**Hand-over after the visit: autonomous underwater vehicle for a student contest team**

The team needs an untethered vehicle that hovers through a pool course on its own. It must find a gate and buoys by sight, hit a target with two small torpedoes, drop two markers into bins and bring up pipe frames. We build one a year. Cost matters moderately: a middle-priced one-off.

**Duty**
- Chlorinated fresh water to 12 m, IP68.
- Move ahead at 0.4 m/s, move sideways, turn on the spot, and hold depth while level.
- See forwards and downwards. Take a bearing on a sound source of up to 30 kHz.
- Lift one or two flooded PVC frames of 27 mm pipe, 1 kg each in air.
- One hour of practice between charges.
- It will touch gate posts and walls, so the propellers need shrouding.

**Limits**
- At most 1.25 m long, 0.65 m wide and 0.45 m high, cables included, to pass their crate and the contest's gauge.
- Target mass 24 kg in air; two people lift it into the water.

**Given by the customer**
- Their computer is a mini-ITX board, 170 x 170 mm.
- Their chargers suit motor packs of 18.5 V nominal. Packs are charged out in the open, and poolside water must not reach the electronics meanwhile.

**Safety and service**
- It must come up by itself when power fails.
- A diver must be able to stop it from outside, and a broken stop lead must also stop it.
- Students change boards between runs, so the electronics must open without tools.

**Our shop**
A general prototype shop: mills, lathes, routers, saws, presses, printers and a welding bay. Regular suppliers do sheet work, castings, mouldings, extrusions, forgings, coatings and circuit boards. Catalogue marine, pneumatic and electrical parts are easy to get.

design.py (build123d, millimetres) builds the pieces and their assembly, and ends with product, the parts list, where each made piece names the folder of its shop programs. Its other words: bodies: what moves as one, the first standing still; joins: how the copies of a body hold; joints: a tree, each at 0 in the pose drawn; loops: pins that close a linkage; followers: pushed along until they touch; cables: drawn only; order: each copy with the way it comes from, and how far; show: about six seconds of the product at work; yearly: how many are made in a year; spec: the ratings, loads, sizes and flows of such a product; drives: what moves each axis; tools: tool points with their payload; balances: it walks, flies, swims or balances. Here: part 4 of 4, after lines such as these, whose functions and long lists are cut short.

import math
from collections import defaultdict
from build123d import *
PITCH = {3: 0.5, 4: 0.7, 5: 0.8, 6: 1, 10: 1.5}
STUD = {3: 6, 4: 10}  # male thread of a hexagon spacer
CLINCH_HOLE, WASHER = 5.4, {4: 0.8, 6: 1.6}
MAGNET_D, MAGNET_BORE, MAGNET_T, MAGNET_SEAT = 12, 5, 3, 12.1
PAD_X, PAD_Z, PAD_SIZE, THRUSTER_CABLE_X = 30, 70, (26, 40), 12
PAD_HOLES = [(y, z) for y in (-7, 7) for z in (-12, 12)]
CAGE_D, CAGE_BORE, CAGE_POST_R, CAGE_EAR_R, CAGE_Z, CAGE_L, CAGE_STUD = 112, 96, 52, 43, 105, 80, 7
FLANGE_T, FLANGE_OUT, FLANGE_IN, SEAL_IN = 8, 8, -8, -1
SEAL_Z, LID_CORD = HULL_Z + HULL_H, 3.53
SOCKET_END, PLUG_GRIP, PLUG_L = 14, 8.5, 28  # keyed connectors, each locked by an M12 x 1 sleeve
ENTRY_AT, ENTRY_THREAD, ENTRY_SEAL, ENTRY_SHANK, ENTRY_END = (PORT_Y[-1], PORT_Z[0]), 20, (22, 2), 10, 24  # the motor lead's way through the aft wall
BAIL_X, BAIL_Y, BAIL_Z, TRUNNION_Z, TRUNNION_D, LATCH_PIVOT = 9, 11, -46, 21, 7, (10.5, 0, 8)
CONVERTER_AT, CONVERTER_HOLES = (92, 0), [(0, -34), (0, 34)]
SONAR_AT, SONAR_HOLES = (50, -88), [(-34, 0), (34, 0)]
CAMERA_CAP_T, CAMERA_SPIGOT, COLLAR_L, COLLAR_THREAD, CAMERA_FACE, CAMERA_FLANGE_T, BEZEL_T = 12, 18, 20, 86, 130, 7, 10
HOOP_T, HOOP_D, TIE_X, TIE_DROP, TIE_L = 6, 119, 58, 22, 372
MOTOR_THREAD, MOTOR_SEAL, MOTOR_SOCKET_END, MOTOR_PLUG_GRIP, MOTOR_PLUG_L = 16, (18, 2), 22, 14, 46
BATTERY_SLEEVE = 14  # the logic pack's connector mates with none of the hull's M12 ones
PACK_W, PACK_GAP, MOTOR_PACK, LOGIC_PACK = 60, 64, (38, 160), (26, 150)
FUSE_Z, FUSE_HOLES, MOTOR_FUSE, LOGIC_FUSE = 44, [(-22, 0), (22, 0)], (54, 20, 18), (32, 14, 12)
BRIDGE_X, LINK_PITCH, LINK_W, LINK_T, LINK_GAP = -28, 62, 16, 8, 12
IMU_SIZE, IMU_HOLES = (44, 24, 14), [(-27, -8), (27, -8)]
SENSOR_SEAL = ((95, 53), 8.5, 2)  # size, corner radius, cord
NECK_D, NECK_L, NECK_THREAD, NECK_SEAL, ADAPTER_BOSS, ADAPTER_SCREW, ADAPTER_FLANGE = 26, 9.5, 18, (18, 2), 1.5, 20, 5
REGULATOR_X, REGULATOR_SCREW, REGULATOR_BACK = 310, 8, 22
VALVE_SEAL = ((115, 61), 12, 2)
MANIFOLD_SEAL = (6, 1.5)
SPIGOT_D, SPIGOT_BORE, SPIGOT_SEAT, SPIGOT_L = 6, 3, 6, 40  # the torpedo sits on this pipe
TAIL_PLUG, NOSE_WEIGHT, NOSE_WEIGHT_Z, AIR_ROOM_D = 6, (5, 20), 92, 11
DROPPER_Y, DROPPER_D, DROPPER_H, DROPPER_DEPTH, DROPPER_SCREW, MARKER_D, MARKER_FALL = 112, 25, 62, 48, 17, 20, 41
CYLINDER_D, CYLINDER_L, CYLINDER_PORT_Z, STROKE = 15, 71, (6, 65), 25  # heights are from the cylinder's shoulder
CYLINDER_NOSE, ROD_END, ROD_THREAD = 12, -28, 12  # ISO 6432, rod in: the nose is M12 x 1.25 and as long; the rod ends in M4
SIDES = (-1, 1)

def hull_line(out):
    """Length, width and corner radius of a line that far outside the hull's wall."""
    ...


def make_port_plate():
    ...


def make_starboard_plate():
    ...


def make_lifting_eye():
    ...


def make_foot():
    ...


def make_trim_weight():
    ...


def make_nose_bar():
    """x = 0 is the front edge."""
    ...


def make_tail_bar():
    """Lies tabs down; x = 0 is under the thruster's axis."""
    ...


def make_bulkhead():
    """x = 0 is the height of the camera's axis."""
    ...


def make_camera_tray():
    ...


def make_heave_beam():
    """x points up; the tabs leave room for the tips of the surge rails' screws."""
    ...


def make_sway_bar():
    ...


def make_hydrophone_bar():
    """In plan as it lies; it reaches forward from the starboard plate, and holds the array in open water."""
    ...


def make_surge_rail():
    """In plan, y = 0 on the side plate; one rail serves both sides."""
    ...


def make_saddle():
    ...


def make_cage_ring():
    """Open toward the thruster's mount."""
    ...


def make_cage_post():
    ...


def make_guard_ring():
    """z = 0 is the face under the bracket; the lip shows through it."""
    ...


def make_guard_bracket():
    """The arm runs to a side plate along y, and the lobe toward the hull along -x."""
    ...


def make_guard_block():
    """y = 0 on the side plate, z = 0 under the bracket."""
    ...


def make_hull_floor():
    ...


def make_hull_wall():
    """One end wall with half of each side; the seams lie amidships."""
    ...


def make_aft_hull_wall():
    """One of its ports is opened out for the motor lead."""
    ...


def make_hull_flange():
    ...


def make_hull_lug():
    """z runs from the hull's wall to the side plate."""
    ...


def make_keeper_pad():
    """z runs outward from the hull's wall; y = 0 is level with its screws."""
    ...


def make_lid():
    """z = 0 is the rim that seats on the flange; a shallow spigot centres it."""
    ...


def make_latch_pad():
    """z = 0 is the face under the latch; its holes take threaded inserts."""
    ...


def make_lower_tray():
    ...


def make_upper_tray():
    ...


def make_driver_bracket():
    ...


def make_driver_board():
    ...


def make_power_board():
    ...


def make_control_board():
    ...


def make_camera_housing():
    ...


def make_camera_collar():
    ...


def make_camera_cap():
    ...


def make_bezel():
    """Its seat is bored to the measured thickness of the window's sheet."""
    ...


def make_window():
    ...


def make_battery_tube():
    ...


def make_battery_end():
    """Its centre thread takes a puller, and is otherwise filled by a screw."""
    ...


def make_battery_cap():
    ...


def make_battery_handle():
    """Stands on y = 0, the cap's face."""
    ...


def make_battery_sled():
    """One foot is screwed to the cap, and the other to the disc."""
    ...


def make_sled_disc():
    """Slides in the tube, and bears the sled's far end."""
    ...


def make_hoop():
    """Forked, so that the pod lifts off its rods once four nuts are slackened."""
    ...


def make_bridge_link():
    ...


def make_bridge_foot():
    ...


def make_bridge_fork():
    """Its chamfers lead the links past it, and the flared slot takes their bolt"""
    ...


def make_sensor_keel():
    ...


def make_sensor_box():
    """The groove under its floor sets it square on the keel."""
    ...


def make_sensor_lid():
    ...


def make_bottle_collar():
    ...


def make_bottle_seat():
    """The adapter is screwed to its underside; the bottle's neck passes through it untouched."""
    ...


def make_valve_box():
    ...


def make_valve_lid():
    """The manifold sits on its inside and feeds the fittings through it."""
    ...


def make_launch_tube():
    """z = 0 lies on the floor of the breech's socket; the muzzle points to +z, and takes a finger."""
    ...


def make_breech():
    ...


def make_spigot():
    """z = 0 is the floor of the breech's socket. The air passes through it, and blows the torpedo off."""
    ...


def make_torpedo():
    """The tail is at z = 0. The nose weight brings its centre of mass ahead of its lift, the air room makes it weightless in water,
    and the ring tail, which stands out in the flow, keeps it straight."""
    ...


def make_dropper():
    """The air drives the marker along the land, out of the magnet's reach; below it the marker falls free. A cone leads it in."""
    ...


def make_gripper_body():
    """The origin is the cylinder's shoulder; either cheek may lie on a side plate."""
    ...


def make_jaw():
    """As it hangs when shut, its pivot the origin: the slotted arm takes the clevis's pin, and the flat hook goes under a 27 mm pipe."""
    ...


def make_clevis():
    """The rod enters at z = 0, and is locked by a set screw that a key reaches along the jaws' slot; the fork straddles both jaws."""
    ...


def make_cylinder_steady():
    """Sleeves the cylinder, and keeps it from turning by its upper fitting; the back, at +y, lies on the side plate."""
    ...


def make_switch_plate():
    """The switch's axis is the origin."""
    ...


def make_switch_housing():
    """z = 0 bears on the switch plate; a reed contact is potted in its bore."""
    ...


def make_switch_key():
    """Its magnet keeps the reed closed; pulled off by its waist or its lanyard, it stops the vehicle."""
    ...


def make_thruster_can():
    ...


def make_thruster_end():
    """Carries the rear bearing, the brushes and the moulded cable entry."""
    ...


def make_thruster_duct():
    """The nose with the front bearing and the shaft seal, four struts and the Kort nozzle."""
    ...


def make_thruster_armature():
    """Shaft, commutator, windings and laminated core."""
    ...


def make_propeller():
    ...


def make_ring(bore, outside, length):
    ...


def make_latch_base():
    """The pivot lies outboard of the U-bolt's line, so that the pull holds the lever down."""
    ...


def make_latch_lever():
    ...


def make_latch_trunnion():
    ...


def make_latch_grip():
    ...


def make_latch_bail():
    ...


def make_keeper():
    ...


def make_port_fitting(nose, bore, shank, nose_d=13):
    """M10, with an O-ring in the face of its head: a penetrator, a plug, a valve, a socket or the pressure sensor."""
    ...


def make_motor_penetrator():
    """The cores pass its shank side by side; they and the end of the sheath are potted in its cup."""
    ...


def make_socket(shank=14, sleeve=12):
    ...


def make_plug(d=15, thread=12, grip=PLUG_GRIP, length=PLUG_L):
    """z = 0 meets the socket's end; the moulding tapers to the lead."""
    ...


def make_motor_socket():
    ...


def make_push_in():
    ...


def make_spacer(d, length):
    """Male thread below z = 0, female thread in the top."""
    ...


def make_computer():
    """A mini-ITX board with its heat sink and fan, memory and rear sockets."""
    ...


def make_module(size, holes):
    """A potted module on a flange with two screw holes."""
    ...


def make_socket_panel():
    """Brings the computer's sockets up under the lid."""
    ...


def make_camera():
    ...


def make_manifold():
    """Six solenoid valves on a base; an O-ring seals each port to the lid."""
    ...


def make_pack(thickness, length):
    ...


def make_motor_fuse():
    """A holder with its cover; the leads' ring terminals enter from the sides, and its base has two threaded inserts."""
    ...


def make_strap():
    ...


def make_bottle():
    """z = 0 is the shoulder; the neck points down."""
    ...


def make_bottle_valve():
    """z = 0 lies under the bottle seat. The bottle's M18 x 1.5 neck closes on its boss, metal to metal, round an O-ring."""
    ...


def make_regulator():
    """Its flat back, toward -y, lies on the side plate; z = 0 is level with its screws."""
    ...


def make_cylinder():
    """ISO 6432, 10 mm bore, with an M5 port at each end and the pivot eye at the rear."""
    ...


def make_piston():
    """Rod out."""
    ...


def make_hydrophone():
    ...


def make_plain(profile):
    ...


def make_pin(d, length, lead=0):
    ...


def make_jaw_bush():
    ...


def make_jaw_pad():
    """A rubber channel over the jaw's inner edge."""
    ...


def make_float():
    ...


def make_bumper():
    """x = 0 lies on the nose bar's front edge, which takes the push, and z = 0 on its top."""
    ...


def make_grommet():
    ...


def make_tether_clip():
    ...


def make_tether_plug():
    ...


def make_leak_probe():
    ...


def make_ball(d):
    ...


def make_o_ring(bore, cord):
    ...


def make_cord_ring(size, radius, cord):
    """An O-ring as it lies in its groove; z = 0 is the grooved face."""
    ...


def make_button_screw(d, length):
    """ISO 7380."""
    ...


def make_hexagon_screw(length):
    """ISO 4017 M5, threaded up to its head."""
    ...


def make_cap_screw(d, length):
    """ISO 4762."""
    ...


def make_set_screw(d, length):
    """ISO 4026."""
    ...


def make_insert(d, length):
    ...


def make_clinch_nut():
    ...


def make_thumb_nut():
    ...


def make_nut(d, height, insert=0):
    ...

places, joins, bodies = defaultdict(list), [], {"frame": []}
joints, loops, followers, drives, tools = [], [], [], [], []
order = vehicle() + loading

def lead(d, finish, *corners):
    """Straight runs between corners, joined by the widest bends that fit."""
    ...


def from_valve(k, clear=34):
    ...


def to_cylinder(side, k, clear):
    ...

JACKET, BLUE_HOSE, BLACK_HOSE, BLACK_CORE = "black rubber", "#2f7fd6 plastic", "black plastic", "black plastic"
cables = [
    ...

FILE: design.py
    lead(4, BLACK_HOSE, *from_valve(8, 44), (30, 60, 40), (250, 116, 40), (310, 136, 124), (318, 192, 130), *to_cylinder(1, 1, 30)),
]


# ======== The product

WHITE_ACETAL, BLACK_ACETAL = ("acetal (POM)", "#eef1f2 plastic"), ("acetal (POM)", "#17191d plastic")
BLACK, ANODISED = "#17191d plastic", "#14171e anodised"
BLACK_ALLOY, BLACK_SHEET = ("aluminium 6061-T6", ANODISED), ("aluminium 5052-H32", ANODISED)
BRIGHT_ALLOY, NYLON = ("aluminium 6061-T6", "#dfe2e4 anodised"), ("PA12", "#eef1f2 plastic")
CLEAR_ACRYLIC, STAINLESS, BOARD = ("acrylic", "clear"), ("stainless steel 316", "stainless steel"), ("FR4", "#23643a plastic")
THRUSTER = "SeaBotix BTD150 thruster, brushed DC motor 19 V 80 W, 17 N"
LATCH = "pull-action toggle latch, vertical, with safety catch, stainless, 2000 N"
CYLINDER = "pneumatic cylinder ISO 6432, 10 mm bore, 25 mm stroke, double-acting, stainless"
CONNECTORS = {"Thruster": "2 poles 10 A", "Kill": "3 poles 2 A", "Signal": "4 poles 2 A, screened", "Valve": "7 poles 2 A", "Hydrophone": "8 poles, screened"}


def thread(is_male, d, start, end, pitch=None):
    return {"male": is_male, "d": d, "pitch": pitch or PITCH[d], "from": start, "to": end}


def male(d, z0, z1, pitch=None, at=(0, 0)):
    return thread(True, d, (*at, z0), (*at, z1), pitch)


def female(d, z0, z1, pitch=None, at=(0, 0)):
    return thread(False, d, (*at, z0), (*at, z1), pitch)


def made(folder, stock, **more):
    return {"folder": folder, "material": stock[0], "finish": stock[1], **more}


def unit(name, finish, grams, **more):
    return {"bought": name, "finish": finish, "grams": grams, **more}


def a4(standard):
    return {"bought": standard, "material": "stainless steel 316", "finish": "stainless steel"}


def copies(piece, shape):
    return [spot * shape for spot in places[piece]]


PORT_THREAD, LONG_THREAD = [male(10, 0, -14)], [male(10, 0, -20)]
SOCKET_THREAD, PLUG_THREAD = [male(12, SOCKET_END, 5, 1)], [female(12, -PLUG_GRIP, 0, 1)]

if __name__ == "__main__":
    assembly = Compound(children=[
        *copies("Port plate", make_port_plate()),  # Port plate
        *copies("Starboard plate", make_starboard_plate()),  # Starboard plate
        *copies("Lifting eye", make_lifting_eye()),  # Lifting eye
        *copies("Foot", make_foot()),  # Foot
        *copies("Trim weight", make_trim_weight()),  # Trim weight
        *copies("Nose bar", make_nose_bar()),  # Nose bar
        *copies("Tail bar", make_tail_bar()),  # Tail bar
        *copies("Bulkhead", make_bulkhead()),  # Bulkhead
        *copies("Camera tray", make_camera_tray()),  # Camera tray
        *copies("Heave beam", make_heave_beam()),  # Heave beam
        *copies("Sway bar", make_sway_bar()),  # Sway bar
        *copies("Hydrophone bar", make_hydrophone_bar()),  # Hydrophone bar
        *copies("Surge rail", make_surge_rail()),  # Surge rail
        *copies("Saddle", make_saddle()),  # Saddle
        *copies("Cage ring", make_cage_ring()),  # Cage ring
        *copies("Cage post", make_cage_post()),  # Cage post
        *copies("Guard ring", make_guard_ring()),  # Guard ring
        *copies("Guard bracket", make_guard_bracket()),  # Guard bracket
        *copies("Guard block", make_guard_block()),  # Guard block
        *copies("Hull floor", make_hull_floor()),  # Hull floor
        *copies("Hull wall", make_hull_wall()),  # Hull wall
        *copies("Aft hull wall", make_aft_hull_wall()),  # Aft hull wall
        *copies("Hull flange", make_hull_flange()),  # Hull flange
        *copies("Hull lug", make_hull_lug()),  # Hull lug
        *copies("Keeper pad", make_keeper_pad()),  # Keeper pad

        *copies("Lid", make_lid()),  # Lid
        *copies("Latch pad", make_latch_pad()),  # Latch pad
        *copies("Lower tray", make_lower_tray()),  # Lower tray
        *copies("Upper tray", make_upper_tray()),  # Upper tray
        *copies("Driver bracket", make_driver_bracket()),  # Driver bracket
        *copies("Driver board", make_driver_board()),  # Driver board
        *copies("Power board", make_power_board()),  # Power board
        *copies("Control board", make_control_board()),  # Control board
        *copies("Camera housing", make_camera_housing()),  # Camera housing
        *copies("Camera collar", make_camera_collar()),  # Camera collar
        *copies("Camera cap", make_camera_cap()),  # Camera cap
        *copies("Bezel", make_bezel()),  # Bezel
        *copies("Window", make_window()),  # Window
        *copies("Battery tube", make_battery_tube()),  # Battery tube
        *copies("Battery end", make_battery_end()),  # Battery end
        *copies("Battery cap", make_battery_cap()),  # Battery cap
        *copies("Battery sled", make_battery_sled()),  # Battery sled
        *copies("Sled disc", make_sled_disc()),  # Sled disc
        *copies("Battery handle", make_battery_handle()),  # Battery handle
        *copies("Hoop", make_hoop()),  # Hoop
        *copies("Bridge link", make_bridge_link()),  # Bridge link
        *copies("Bridge foot", make_bridge_foot()),  # Bridge foot
        *copies("Bridge fork", make_bridge_fork()),  # Bridge fork
        *copies("Sensor keel", make_sensor_keel()),  # Sensor keel
        *copies("Sensor box", make_sensor_box()),  # Sensor box
        *copies("Sensor lid", make_sensor_lid()),  # Sensor lid
        *copies("Bottle collar", make_bottle_collar()),  # Bottle collar
        *copies("Bottle seat", make_bottle_seat()),  # Bottle seat
        *copies("Valve box", make_valve_box()),  # Valve box
        *copies("Valve lid", make_valve_lid()),  # Valve lid
        *copies("Launch tube", make_launch_tube()),  # Launch tube
        *copies("Breech", make_breech()),  # Breech
        *copies("Spigot", make_spigot()),  # Spigot
        *copies("Torpedo", make_torpedo()),  # Torpedo
        *copies("Dropper", make_dropper()),  # Dropper
        *copies("Gripper body", make_gripper_body()),  # Gripper body
        *copies("Jaw", make_jaw()),  # Jaw
        *copies("Clevis", make_clevis()),  # Clevis
        *copies("Cylinder steady", make_cylinder_steady()),  # Cylinder steady
        *copies("Switch plate", make_switch_plate()),  # Switch plate
        *copies("Switch housing", make_switch_housing()),  # Switch housing
        *copies("Switch key", make_switch_key()),  # Switch key
        *copies("Thruster can", make_thruster_can()),  # Thruster can
        *copies("Thruster end", make_thruster_end()),  # Thruster end
        *copies("Thruster duct", make_thruster_duct()),  # Thruster duct
        *copies("Thruster magnets", make_ring(31, 40, 58)),  # Thruster magnets
        *copies("Thruster bearing", make_ring(6, 19, 6)),  # Thruster bearing
        *copies("Thruster shaft seal", make_ring(6, 16, 5)),  # Thruster shaft seal
        *copies("Thruster O-ring", make_o_ring(37.6, 1.5)),  # Thruster O-ring
        *copies("Thruster armature", make_thruster_armature()),  # Thruster armature
        *copies("Propeller", make_propeller()),  # Propeller
        *copies("Latch base", make_latch_base()),  # Latch base
        *copies("Latch lever", make_latch_lever()),  # Latch lever
        *copies("Latch trunnion", make_latch_trunnion()),  # Latch trunnion
        *copies("Latch grip", make_latch_grip()),  # Latch grip
        *copies("Latch U-bolt", make_latch_bail()),  # Latch U-bolt
        *copies("Keeper", make_keeper()),  # Keeper
        *copies("Penetrator", make_port_fitting(9, 6.5, 14)),  # Penetrator
        *copies("Motor penetrator", make_motor_penetrator()),  # Motor penetrator
        *copies("Pressure sensor", make_port_fitting(3, 0, 14)),  # Pressure sensor
        *copies("Vent plug", make_port_fitting(12, 0, 14)),  # Vent plug
        *copies("Blank plug", make_port_fitting(1, 0, 14)),  # Blank plug
        *copies("Relief valve", make_port_fitting(9, 0, 14)),  # Relief valve
        *copies("Long relief valve", make_port_fitting(9, 0, 20)),  # Long relief valve
        *copies("Battery socket", make_socket(20, BATTERY_SLEEVE)),  # Battery socket
        *copies("Battery plug", make_plug(BATTERY_SLEEVE + 4, BATTERY_SLEEVE)),  # Battery plug
        *copies("Motor socket", make_motor_socket()),  # Motor socket
        *copies("Motor plug", make_plug(26, 20, MOTOR_PLUG_GRIP, MOTOR_PLUG_L)),  # Motor plug
        *copies("Thruster socket", make_socket()),  # Thruster socket
        *copies("Thruster plug", make_plug()),  # Thruster plug
        *copies("Kill socket", make_socket()),  # Kill socket
        *copies("Kill plug", make_plug()),  # Kill plug
        *copies("Signal socket", make_socket()),  # Signal socket
        *copies("Signal plug", make_plug()),  # Signal plug
        *copies("Valve socket", make_socket()),  # Valve socket
        *copies("Valve plug", make_plug()),  # Valve plug
        *copies("Hydrophone socket", make_socket()),  # Hydrophone socket
        *copies("Hydrophone plug", make_plug()),  # Hydrophone plug
        *copies("Cable splice", make_plain([(3, -18), (4, -18), (6, -10), (6, 10), (4, 18), (3, 18)])),  # Cable splice
        *copies("Grommet", make_grommet()),  # Grommet
        *copies("Trim float", make_float()),  # Trim float
        *copies("Bumper", make_bumper()),  # Bumper
        *copies("Push-in fitting", make_push_in()),  # Push-in fitting
        *copies("Computer", make_computer()),  # Computer
        *copies("Socket panel", make_socket_panel()),  # Socket panel
        *copies("Converter", make_module((36, 56, 22), CONVERTER_HOLES)),  # Converter
        *copies("Hydrophone amplifier", make_module((56, 30, 16), SONAR_HOLES)),  # Hydrophone amplifier
        *copies("Inertial unit", make_module(IMU_SIZE, [(x, 0) for x, y in IMU_HOLES])),  # Inertial unit
        *copies("Camera", make_camera()),  # Camera
        *copies("Leak probe", make_leak_probe()),  # Leak probe
        *copies("Hydrophone", make_hydrophone()),  # Hydrophone
        *copies("Reed switch", make_pin(8, 40)),  # Reed switch
        *copies("Motor pack", make_pack(*MOTOR_PACK)),  # Motor pack
        *copies("Logic pack", make_pack(*LOGIC_PACK)),  # Logic pack
        *copies("Motor fuse", make_motor_fuse()),  # Motor fuse
        *copies("Logic fuse", make_module(LOGIC_FUSE, FUSE_HOLES)),  # Logic fuse
        *copies("Pack strap", make_strap()),  # Pack strap
        *copies("Gas bottle", make_bottle()),  # Gas bottle
        *copies("Bottle valve", make_bottle_valve()),  # Bottle valve
        *copies("Regulator", make_regulator()),  # Regulator
        *copies("Valve manifold", make_manifold()),  # Valve manifold
        *copies("Cylinder", make_cylinder()),  # Cylinder
        *copies("Piston", make_piston()),  # Piston
        *copies("Ring magnet", make_ring(MAGNET_BORE, MAGNET_D, MAGNET_T)),  # Ring magnet
        *copies("Spigot magnet", make_ring(SPIGOT_BORE, SPIGOT_D, MAGNET_T)),  # Spigot magnet
        *copies("Marker", make_ball(MARKER_D)),  # Marker
        *copies("Tail plug", make_pin(TAIL_PLUG, TAIL_PLUG)),  # Tail plug
        *copies("Nose weight", make_pin(*NOSE_WEIGHT)),  # Nose weight
        *copies("Crank pin", make_pin(4, 14, 0.4)),  # Crank pin
        *copies("Jaw bush", make_jaw_bush()),  # Jaw bush
        *copies("Jaw pad", make_jaw_pad()),  # Jaw pad
        *copies("Gland nut M20", make_nut(20, 3)),  # Gland nut M20
        *copies("Tie rod", make_plain([(0, 0), (3, 0), (3, -TIE_L), (0, -TIE_L)])),  # Tie rod
        *copies("Tether plug", make_tether_plug()),  # Tether plug
        *copies("Tether clip", make_tether_clip()),  # Tether clip
        *copies("Bridge spacer", make_ring(4.3, 10, LINK_GAP)),  # Bridge spacer
        *copies("Spacer M3x8", make_spacer(3, 8)),  # Spacer M3x8
        *copies("Spacer M3x70", make_spacer(3, 70)),  # Spacer M3x70
        *copies("Spacer M4x55", make_spacer(4, 55)),  # Spacer M4x55
        *copies("Camera O-ring", make_o_ring(76, 2.5)),  # Camera O-ring
        *copies("Window O-ring", make_o_ring(84, 2.5)),  # Window O-ring
        *copies("Battery O-ring", make_o_ring(98, 2.5)),  # Battery O-ring
        *copies("Switch O-ring", make_o_ring(17.5, 1.5)),  # Switch O-ring
        *copies("Port O-ring", make_o_ring(11, 1.5)),  # Port O-ring
        *copies("Manifold O-ring", make_o_ring(*MANIFOLD_SEAL)),  # Manifold O-ring
        *copies("Socket O-ring", make_o_ring(*MOTOR_SEAL)),  # Socket O-ring
        *copies("Entry O-ring", make_o_ring(*ENTRY_SEAL)),  # Entry O-ring
        *copies("Neck O-ring", make_o_ring(*NECK_SEAL)),  # Neck O-ring
        *copies("Lid O-ring", make_cord_ring(hull_line(SEAL_IN)[:2], hull_line(SEAL_IN)[2], LID_CORD)),  # Lid O-ring
        *copies("Valve O-ring", make_cord_ring(*VALVE_SEAL)),  # Valve O-ring
        *copies("Sensor O-ring", make_cord_ring(*SENSOR_SEAL)),  # Sensor O-ring
        *copies("Button screw M3x6", make_button_screw(3, 6)),  # Button screw M3x6
        *copies("Button screw M3x8", make_button_screw(3, 8)),  # Button screw M3x8
        *copies("Button screw M3x10", make_button_screw(3, 10)),  # Button screw M3x10
        *copies("Button screw M4x6", make_button_screw(4, 6)),  # Button screw M4x6
        *copies("Button screw M4x8", make_button_screw(4, 8)),  # Button screw M4x8
        *copies("Button screw M4x10", make_button_screw(4, 10)),  # Button screw M4x10
        *copies("Button screw M4x12", make_button_screw(4, 12)),  # Button screw M4x12
        *copies("Button screw M4x16", make_button_screw(4, 16)),  # Button screw M4x16
        *copies("Button screw M4x20", make_button_screw(4, 20)),  # Button screw M4x20
        *copies("Button screw M4x25", make_button_screw(4, 25)),  # Button screw M4x25
        *copies("Button screw M4x35", make_button_screw(4, 35)),  # Button screw M4x35
        *copies("Button screw M5x20", make_button_screw(5, 20)),  # Button screw M5x20
        *copies("Button screw M5x25", make_button_screw(5, 25)),  # Button screw M5x25
        *copies("Cap screw M4x16", make_cap_screw(4, 16)),  # Cap screw M4x16
        *copies("Cap screw M4x25", make_cap_screw(4, 25)),  # Cap screw M4x25
        *copies("Cap screw M4x40", make_cap_screw(4, 40)),  # Cap screw M4x40
        *copies("Cap screw M4x55", make_cap_screw(4, 55)),  # Cap screw M4x55
        *copies("Hexagon screw M5x55", make_hexagon_screw(55)),  # Hexagon screw M5x55
        *copies("Set screw M3x5", make_set_screw(3, 5)),  # Set screw M3x5
        *copies("Lock nut M3", make_nut(3, 2.4, 1.6)),  # Lock nut M3
        *copies("Lock nut M4", make_nut(4, 3.2, 1.8)),  # Lock nut M4
        *copies("Lock nut M5", make_nut(5, 4.7, 1.5)),  # Lock nut M5
        *copies("Lock nut M6", make_nut(6, 5.2, 1.8)),  # Lock nut M6
        *copies("Washer M4", make_ring(4.3, 9, WASHER[4])),  # Washer M4
        *copies("Washer M6", make_ring(6.4, 12, WASHER[6])),  # Washer M6
        *copies("Nut M6", make_nut(6, 5.2)),  # Nut M6
        *copies("Thin nut M10", make_nut(10, 5)),  # Thin nut M10
        *copies("Thumb nut M4", make_thumb_nut()),  # Thumb nut M4
        *copies("Clinch nut M4", make_clinch_nut()),  # Clinch nut M4
        *copies("Insert M3x5", make_insert(3, 5)),  # Insert M3x5
        *copies("Insert M4x6", make_insert(4, 6)),  # Insert M4x6
        *copies("Insert M4x8", make_insert(4, 8)),  # Insert M4x8
    ])

product = {
    "name": "2.0 autonomous underwater vehicle",
    "yearly": 1,
    "pieces": {
        "Port plate": made("port_plate", WHITE_ACETAL),
        "Starboard plate": made("starboard_plate", WHITE_ACETAL),
        "Lifting eye": made("lifting_eye", WHITE_ACETAL),
        "Foot": made("foot", BLACK_ACETAL),
        "Trim weight": made("trim_weight", STAINLESS),
        "Nose bar": made("nose_bar", BLACK_SHEET),
        "Tail bar": made("tail_bar", BLACK_SHEET),
        "Bulkhead": made("bulkhead", BLACK_SHEET),
        "Camera tray": made("camera_tray", BLACK_SHEET),
        "Heave beam": made("heave_beam", BLACK_SHEET),
        "Sway bar": made("sway_bar", WHITE_ACETAL),
        "Hydrophone bar": made("hydrophone_bar", WHITE_ACETAL),
        "Surge rail": made("surge_rail", BLACK_ACETAL),
        "Saddle": made("saddle", BLACK_ACETAL),
        "Cage ring": made("cage_ring", BLACK_SHEET),
        "Cage post": made("cage_post", STAINLESS),
        "Guard ring": made("guard_ring", WHITE_ACETAL),
        "Guard bracket": made("guard_bracket", BLACK_ALLOY),
        "Guard block": made("guard_block", WHITE_ACETAL),
        "Hull floor": made("hull_floor", BLACK_ALLOY),
        "Hull wall": made("hull_wall", BLACK_ALLOY),
        "Aft hull wall": made("aft_hull_wall", BLACK_ALLOY),
        "Hull flange": made("hull_flange", BLACK_ALLOY),
        "Hull lug": made("hull_lug", BLACK_ALLOY),
        "Keeper pad": made("keeper_pad", BLACK_ALLOY),
        "Lid": made("lid", CLEAR_ACRYLIC),
        "Latch pad": made("latch_pad", CLEAR_ACRYLIC),
        "Lower tray": made("lower_tray", CLEAR_ACRYLIC),
        "Upper tray": made("upper_tray", CLEAR_ACRYLIC),
        "Driver bracket": made("driver_bracket", BLACK_SHEET),
        "Driver board": made("driver_board", BOARD),
        "Power board": made("power_board", BOARD),
        "Control board": made("control_board", BOARD),
        "Camera housing": made("camera_housing", BLACK_ALLOY, threads=[male(COLLAR_THREAD, CAMERA_CAP_T + 1, CAMERA_CAP_T + COLLAR_L - 3, 1.5)]),
        "Camera collar": made("camera_collar", WHITE_ACETAL, threads=[female(COLLAR_THREAD, 0, COLLAR_L, 1.5)]),
        "Camera cap": made("camera_cap", WHITE_ACETAL),
        "Bezel": made("bezel", BLACK_ACETAL),
        "Window": made("window", CLEAR_ACRYLIC),
        "Battery tube": made("battery_tube", BLACK_ALLOY),
        "Battery end": made("battery_end", BLACK_ACETAL),
        "Battery cap": made("battery_cap", WHITE_ACETAL),
        "Battery sled": made("battery_sled", BLACK_SHEET),
        "Sled disc": made("sled_disc", WHITE_ACETAL),
        "Battery handle": made("battery_handle", WHITE_ACETAL),
        "Hoop": made("hoop", WHITE_ACETAL),
        "Bridge link": made("bridge_link", CLEAR_ACRYLIC),
        "Bridge foot": made("bridge_foot", CLEAR_ACRYLIC),
        "Bridge fork": made("bridge_fork", CLEAR_ACRYLIC),
        "Sensor keel": made("sensor_keel", CLEAR_ACRYLIC),
        "Sensor box": made("sensor_box", CLEAR_ACRYLIC),
        "Sensor lid": made("sensor_lid", CLEAR_ACRYLIC),
        "Bottle collar": made("bottle_collar", WHITE_ACETAL),
        "Bottle seat": made("bottle_seat", WHITE_ACETAL),
        "Valve box": made("valve_box", BLACK_ACETAL),
        "Valve lid": made("valve_lid", BLACK_ALLOY),
        "Launch tube": made("launch_tube", CLEAR_ACRYLIC),
        "Breech": made("breech", BRIGHT_ALLOY),
        "Spigot": made("spigot", STAINLESS),
        "Torpedo": made("torpedo", NYLON),
        "Dropper": made("dropper", BLACK_ALLOY),
        "Gripper body": made("gripper_body", BLACK_ACETAL),
        "Jaw": made("jaw", BRIGHT_ALLOY),
        "Clevis": made("clevis", BRIGHT_ALLOY),
        "Cylinder steady": made("cylinder_steady", NYLON),
        "Switch plate": made("switch_plate", WHITE_ACETAL),
        "Switch housing": made("switch_housing", BLACK_ALLOY),
        "Switch key": made("switch_key", BLACK_ALLOY),
        "Thruster can": unit(THRUSTER, "#5b5753 paint", 130, threads=[thread(False, 4, (PAD_X, y, PAD_Z + z), (PAD_X - 8.5, y, PAD_Z + z)) for y, z in PAD_HOLES]),
        "Thruster end": unit(THRUSTER, BLACK, 40),
        "Thruster duct": unit(THRUSTER, BLACK, 135, threads=[female(3, CAGE_Z, CAGE_Z + 8, at=(0, a * CAGE_EAR_R)) for a in SIDES]),
        "Thruster magnets": unit(THRUSTER, "dark grey paint", 140),
        "Thruster bearing": unit(THRUSTER, "stainless steel", 8),
        "Thruster shaft seal": unit(THRUSTER, "black rubber", 2),
        "Thruster O-ring": unit(THRUSTER, "black rubber", 0.3, material="rubber NBR"),
        "Thruster armature": unit(THRUSTER, "copper", 220),
        "Propeller": unit(THRUSTER, BLACK, 16),
        "Latch base": unit(LATCH, "stainless steel", 26),
        "Latch lever": unit(LATCH, "stainless steel", 16),
        "Latch trunnion": unit(LATCH, "stainless steel", 8),
        "Latch grip": unit(LATCH, "#c8323e plastic", 5),
        "Latch U-bolt": unit("U-bolt M4 for the toggle latch, stainless", "stainless steel", 15, threads=[male(4, TRUNNION_Z + 10, 0, at=(0, a * BAIL_Y)) for a in SIDES]),
        "Keeper": unit("keeper for the toggle latch, stainless", "stainless steel", 10),
        "Penetrator": unit("potted cable penetrator M10, anodised aluminium", ANODISED, 8, threads=PORT_THREAD),
        "Motor penetrator": unit("potted cable penetrator M20 x 1.5 for 12 mm cable, anodised aluminium", ANODISED, 26, threads=[male(ENTRY_THREAD, 0, -ENTRY_SHANK, 1.5)]),
        "Pressure sensor": unit("depth sensor 0 to 2.5 bar, 5 V, M10, stainless", "stainless steel", 24, threads=PORT_THREAD),
        "Vent plug": unit("vacuum test plug M10, anodised aluminium", ANODISED, 10, threads=PORT_THREAD),
        "Blank plug": unit("blank plug M10, anodised aluminium", ANODISED, 7, threads=PORT_THREAD),
        "Relief valve": unit("pressure relief valve M10, opens at 0.5 bar, anodised aluminium", ANODISED, 10, threads=PORT_THREAD),
        "Long relief valve": unit("pressure relief valve M10 x 20, opens at 0.5 bar, anodised aluminium", ANODISED, 11, threads=LONG_THREAD),
        "Battery socket": unit("keyed bulkhead socket M10 x 20 for an M14 sleeve, 3 poles 10 A, rated 30 m, anodised aluminium", ANODISED, 12,
                               threads=LONG_THREAD + [male(BATTERY_SLEEVE, SOCKET_END, 5, 1)]),
        "Battery plug": unit("keyed cable plug with M14 locking sleeve and its own seal, 3 poles 10 A, rated 30 m", "black rubber", 11,
                             threads=[female(BATTERY_SLEEVE, -PLUG_GRIP, 0, 1)]),
        "Motor socket": unit("keyed bulkhead socket M16 x 1.5, 2 poles 50 A for 6 mm2, rated 30 m, anodised aluminium", ANODISED, 42,
                             threads=[male(MOTOR_THREAD, 0, -20, 1.5), male(20, MOTOR_SOCKET_END, 7, 1.5)]),
        "Motor plug": unit("keyed cable plug with M20 locking sleeve and its own seal, 2 poles 50 A for 6 mm2, rated 30 m", "black rubber", 38, threads=[female(20, -MOTOR_PLUG_GRIP, 0, 1.5)]),
        **{f"{use} socket": unit(f"keyed bulkhead socket M10, {poles}, rated 30 m, anodised aluminium", ANODISED, 9, threads=PORT_THREAD + SOCKET_THREAD)
           for use, poles in CONNECTORS.items()},
        **{f"{use} plug": unit(f"keyed cable plug with M12 locking sleeve and its own seal, {poles}, rated 30 m", "black rubber", 8, threads=PLUG_THREAD)
           for use, poles in CONNECTORS.items()},
        "Cable splice": unit("moulded splice for 6 mm cable", "black rubber", 3, material="rubber CR"),
        "Grommet": unit("rubber grommet for an 18 mm hole in 2 mm sheet", "black rubber", 1, material="rubber EPDM"),
        "Trim float": unit("buoyancy block, rigid closed-cell 100 kg/m3, rated 30 m, cut to size", "#17191d paint", 62),
        "Bumper": unit("solid EPDM rubber block, 60 Shore A, cut to shape and drilled", "black rubber", 201, material="rubber EPDM"),
        "Push-in fitting": unit("push-in fitting M5 for 4 mm tube, with seal, stainless", "stainless steel", 4, threads=[male(5, 0, -4)]),
        "Computer": unit("mini-ITX computer 12 V 30 W with heat sink, fan and flash disk", "#23643a plastic", 480),
        "Socket panel": unit("panel with one RJ45 and six USB sockets, on short extension leads with angled plugs", BLACK, 60),
        "Converter": unit("DC-DC converter 9 to 36 V in, 12 V 5 A out", "aluminium", 110),
        "Hydrophone amplifier": unit("four-channel hydrophone amplifier and digitiser, USB 5 V 1 W", "#b9a46a paint", 45),
        "Inertial unit": unit("inertial unit with compass, 5 V 0.4 W", "#8a8580 paint", 30),
        "Camera": unit("USB colour camera 5 V 1 W with wide lens", BLACK, 50),
        "Leak probe": unit("two-wire leak probe, self-adhesive", "#23643a plastic", 1),
        "Hydrophone": unit("hydrophone 1 Hz to 170 kHz, M10 mount", "black rubber", 20, threads=[male(10, 0, 16)]),
        "Reed switch": unit("sealed reed switch 8 x 40, normally open, 50 V 1 A", BLACK, 5),
        "Motor pack": unit("lithium-polymer pack 5S 18.5 V 6.6 Ah with balancing protection board, thermistor and 6 mm2 leads", "#27468f plastic", 780),
        "Logic pack": unit("lithium-polymer pack 4S 14.8 V 5 Ah with balancing protection board, thermistor and 1.5 mm2 leads", "#27468f plastic", 480),
        "Motor fuse": unit("MIDI fuse 50 A 32 V in a bolt-down holder with cover", BLACK, 30, threads=[female(3, 0, 8, at=at) for at in FUSE_HOLES]),
        "Logic fuse": unit("mini blade fuse 10 A 32 V in a flanged holder with cover", BLACK, 7),
        "Pack strap": unit("hook-and-loop strap 20 mm", "black fabric", 4, material="fabric"),
        "Gas bottle": unit("compressed-air bottle 0.15 l, 200 bar, aluminium, with pin valve", "#121316 paint", 280, threads=[male(NECK_THREAD, -NECK_L, -20, 1.5)]),
        "Bottle valve": unit("flanged bottle adapter with shut-off, burst disc and high-pressure hose", "stainless steel", 95, threads=[female(NECK_THREAD, 0, -10, 1.5)]),
        "Regulator": unit("air regulator 200 bar in, 7 bar out, with relief valve", "aluminium", 170, threads=[thread(False, 4, (a * REGULATOR_SCREW, -REGULATOR_BACK, 0), (a * REGULATOR_SCREW, 12 - REGULATOR_BACK, 0)) for a in SIDES]),
        "Valve manifold": unit("manifold with four 2/2 and two 5/2 solenoid valves 18 V 1 W, all with spring return, and an exhaust check valve", "aluminium", 230),
        "Cylinder": unit(CYLINDER, "stainless steel", 42, threads=[male(12, 0, -CYLINDER_NOSE, 1.25)] + [thread(False, 5, (-CYLINDER_D / 2, 0, z), (4.5 - CYLINDER_D / 2, 0, z)) for z in CYLINDER_PORT_Z]),
        "Piston": unit(CYLINDER, "stainless steel", 11, threads=[male(4, ROD_END - STROKE + ROD_THREAD, ROD_END - STROKE)]),
        "Ring magnet": unit("ring magnet 12 x 5 x 3, epoxy-coated neodymium N35", BLACK, 2.1),
        "Spigot magnet": unit("ring magnet 6 x 3 x 3, epoxy-coated neodymium N35", BLACK, 0.5),
        "Marker": {"bought": "BALL 20", "material": "stainless steel 420"},
        "Tail plug": unit("bearing roller 6 x 6, magnetic stainless", "stainless steel", 1.3, material="stainless steel 420"),
        "Nose weight": a4("ISO2338 5x20"),
        "Crank pin": a4("ISO2338 4x14"),
        "Jaw bush": unit("spacer sleeve 6 x 4.3 x 30, stainless", "stainless steel", 3.3, material="stainless steel 316"),
        "Jaw pad": unit("rubber edge channel for 4 mm sheet, 3 mm back, 60 Shore A", "black rubber", 0.6, material="rubber EPDM"),
        "Gland nut M20": unit("gland lock nut M20 x 1.5, stainless", "stainless steel", 5, threads=[female(20, 0, 3, 1.5)]),
        "Tie rod": a4(f"ROD M6x{TIE_L}"),
        "Tether plug": unit("wet-mate Ethernet connector, 8 pins, with dummy plug", "black rubber", 22),
        "Tether clip": unit("nylon P-clip 12 mm", "#eef1f2 plastic", 1),
        "Bridge spacer": unit("nylon spacer 10 x 4.3 x 12", "#eef1f2 plastic", 0.6),
        "Spacer M3x8": unit("hexagon spacer M3 x 8, male-female, aluminium", "aluminium", 0.6, threads=[male(3, 0, -STUD[3]), female(3, 8, 1)]),
        "Spacer M3x70": unit("hexagon spacer M3 x 70, male-female, aluminium", "aluminium", 5, threads=[male(3, 0, -STUD[3]), female(3, 70, 60)]),
        "Spacer M4x55": unit("hexagon spacer M4 x 55, male-female, aluminium", "aluminium", 6, threads=[male(4, 0, -STUD[4]), female(4, 55, 45)]),
        "Camera O-ring": {"bought": "ORING 76x2.5", "material": "rubber NBR"},
        "Window O-ring": {"bought": "ORING 84x2.5", "material": "rubber NBR"},
        "Battery O-ring": {"bought": "ORING 98x2.5", "material": "rubber NBR"},
        "Switch O-ring": {"bought": "ORING 17.5x1.5", "material": "rubber NBR"},
        "Port O-ring": {"bought": "ORING 11x1.5", "material": "rubber NBR"},
        "Manifold O-ring": {"bought": "ORING 6x1.5", "material": "rubber NBR"},
        "Socket O-ring": {"bought": "ORING 18x2", "material": "rubber NBR"},
        "Entry O-ring": {"bought": "ORING 22x2", "material": "rubber NBR"},
        "Neck O-ring": {"bought": "ORING 18x2", "material": "rubber FKM"},
        "Lid O-ring": unit("nitrile O-ring 329.8 x 3.53", "black rubber", 13, material="rubber NBR"),
        "Valve O-ring": unit("nitrile O-ring 103 x 2", "black rubber", 1.3, material="rubber NBR"),
        "Sensor O-ring": unit("nitrile O-ring 87 x 2", "black rubber", 1, material="rubber NBR"),
        "Button screw M3x6": a4("ISO7380 M3x6"),
        "Button screw M3x8": a4("ISO7380 M3x8"),
        "Button screw M3x10": a4("ISO7380 M3x10"),
        "Button screw M4x6": a4("ISO7380 M4x6"),
        "Button screw M4x8": a4("ISO7380 M4x8"),
        "Button screw M4x10": a4("ISO7380 M4x10"),
        "Button screw M4x12": a4("ISO7380 M4x12"),
        "Button screw M4x16": a4("ISO7380 M4x16"),
        "Button screw M4x20": a4("ISO7380 M4x20"),
        "Button screw M4x25": a4("ISO7380 M4x25"),
        "Button screw M4x35": a4("ISO7380 M4x35"),
        "Button screw M5x20": a4("ISO7380 M5x20"),
        "Button screw M5x25": a4("ISO7380 M5x25"),
        "Cap screw M4x16": a4("ISO4762 M4x16"),
        "Cap screw M4x25": a4("ISO4762 M4x25"),
        "Cap screw M4x40": a4("ISO4762 M4x40"),
        "Cap screw M4x55": a4("ISO4762 M4x55"),
        "Hexagon screw M5x55": a4("ISO4017 M5x55"),
        "Set screw M3x5": a4("ISO4026 M3x5"),
        "Lock nut M3": a4("ISO10511 M3"),
        "Lock nut M4": a4("ISO10511 M4"),
        "Lock nut M5": a4("ISO7040 M5"),
        "Lock nut M6": a4("ISO7040 M6"),
        "Washer M4": a4("ISO7089 M4"),
        "Washer M6": a4("ISO7089 M6"),
        "Nut M6": a4("ISO4032 M6"),
        "Thin nut M10": {"bought": "ISO4035 M10", "material": "aluminium 6061-T6", "finish": ANODISED},
        "Thumb nut M4": a4("DIN466 M4"),
        "Clinch nut M4": a4("CLINCH M4"),
        "Insert M3x5": a4("INSERT M3x5"),
        "Insert M4x6": a4("INSERT M4x6"),
        "Insert M4x8": a4("INSERT M4x8"),
    },
    "bodies": bodies,
    "joins": joins,
    "joints": joints,
    "loops": loops,
    "followers": followers,
    "drives": drives,
    "tools": tools,
    "balances": True,
    "cables": cables,
    "order": order,
    "show": [
        {"move": {"heave fore": 1080, "heave aft": 1080}, "seconds": 1, "steady": True},  # dive
        {"move": {"surge port": 1080, "surge starboard": 1080, "heave fore": 1440, "heave aft": 1440}, "seconds": 1, "steady": True},  # run ahead
        {"move": {"sway bow": 720, "sway stern": -720}, "seconds": 0.8, "steady": True},  # step sideways
        {"move": {"sway bow": 1440, "sway stern": 0, "surge port": 1440, "surge starboard": 720}, "seconds": 0.8, "steady": True},  # turn to the target
        {"move": {"port torpedo": 260, "starboard torpedo": 260}, "seconds": 0.7},
        {"move": {"port marker": MARKER_FALL, "starboard marker": MARKER_FALL, "port gripper": STROKE, "starboard gripper": STROKE}, "seconds": 0.8},
        {"move": {"port gripper": 0, "starboard gripper": 0}, "seconds": 0.5},
        {"move": {"heave fore": 360, "heave aft": 360}, "seconds": 0.8, "steady": True},  # surface
        {"move": {"kill key": 30}, "seconds": 0.4},  # the diver stops it
    ],
    "spec": {
        "grams": 24000,  # in air
        "volts": 18.5,
        "ip": 68,  # to 12 m
        "work": [{"drive": "port gripper", "by": "fluid", "out": "port gripper fore jaw", "travel": 80, "newtons": 140, "rated": 41}],
    },
}
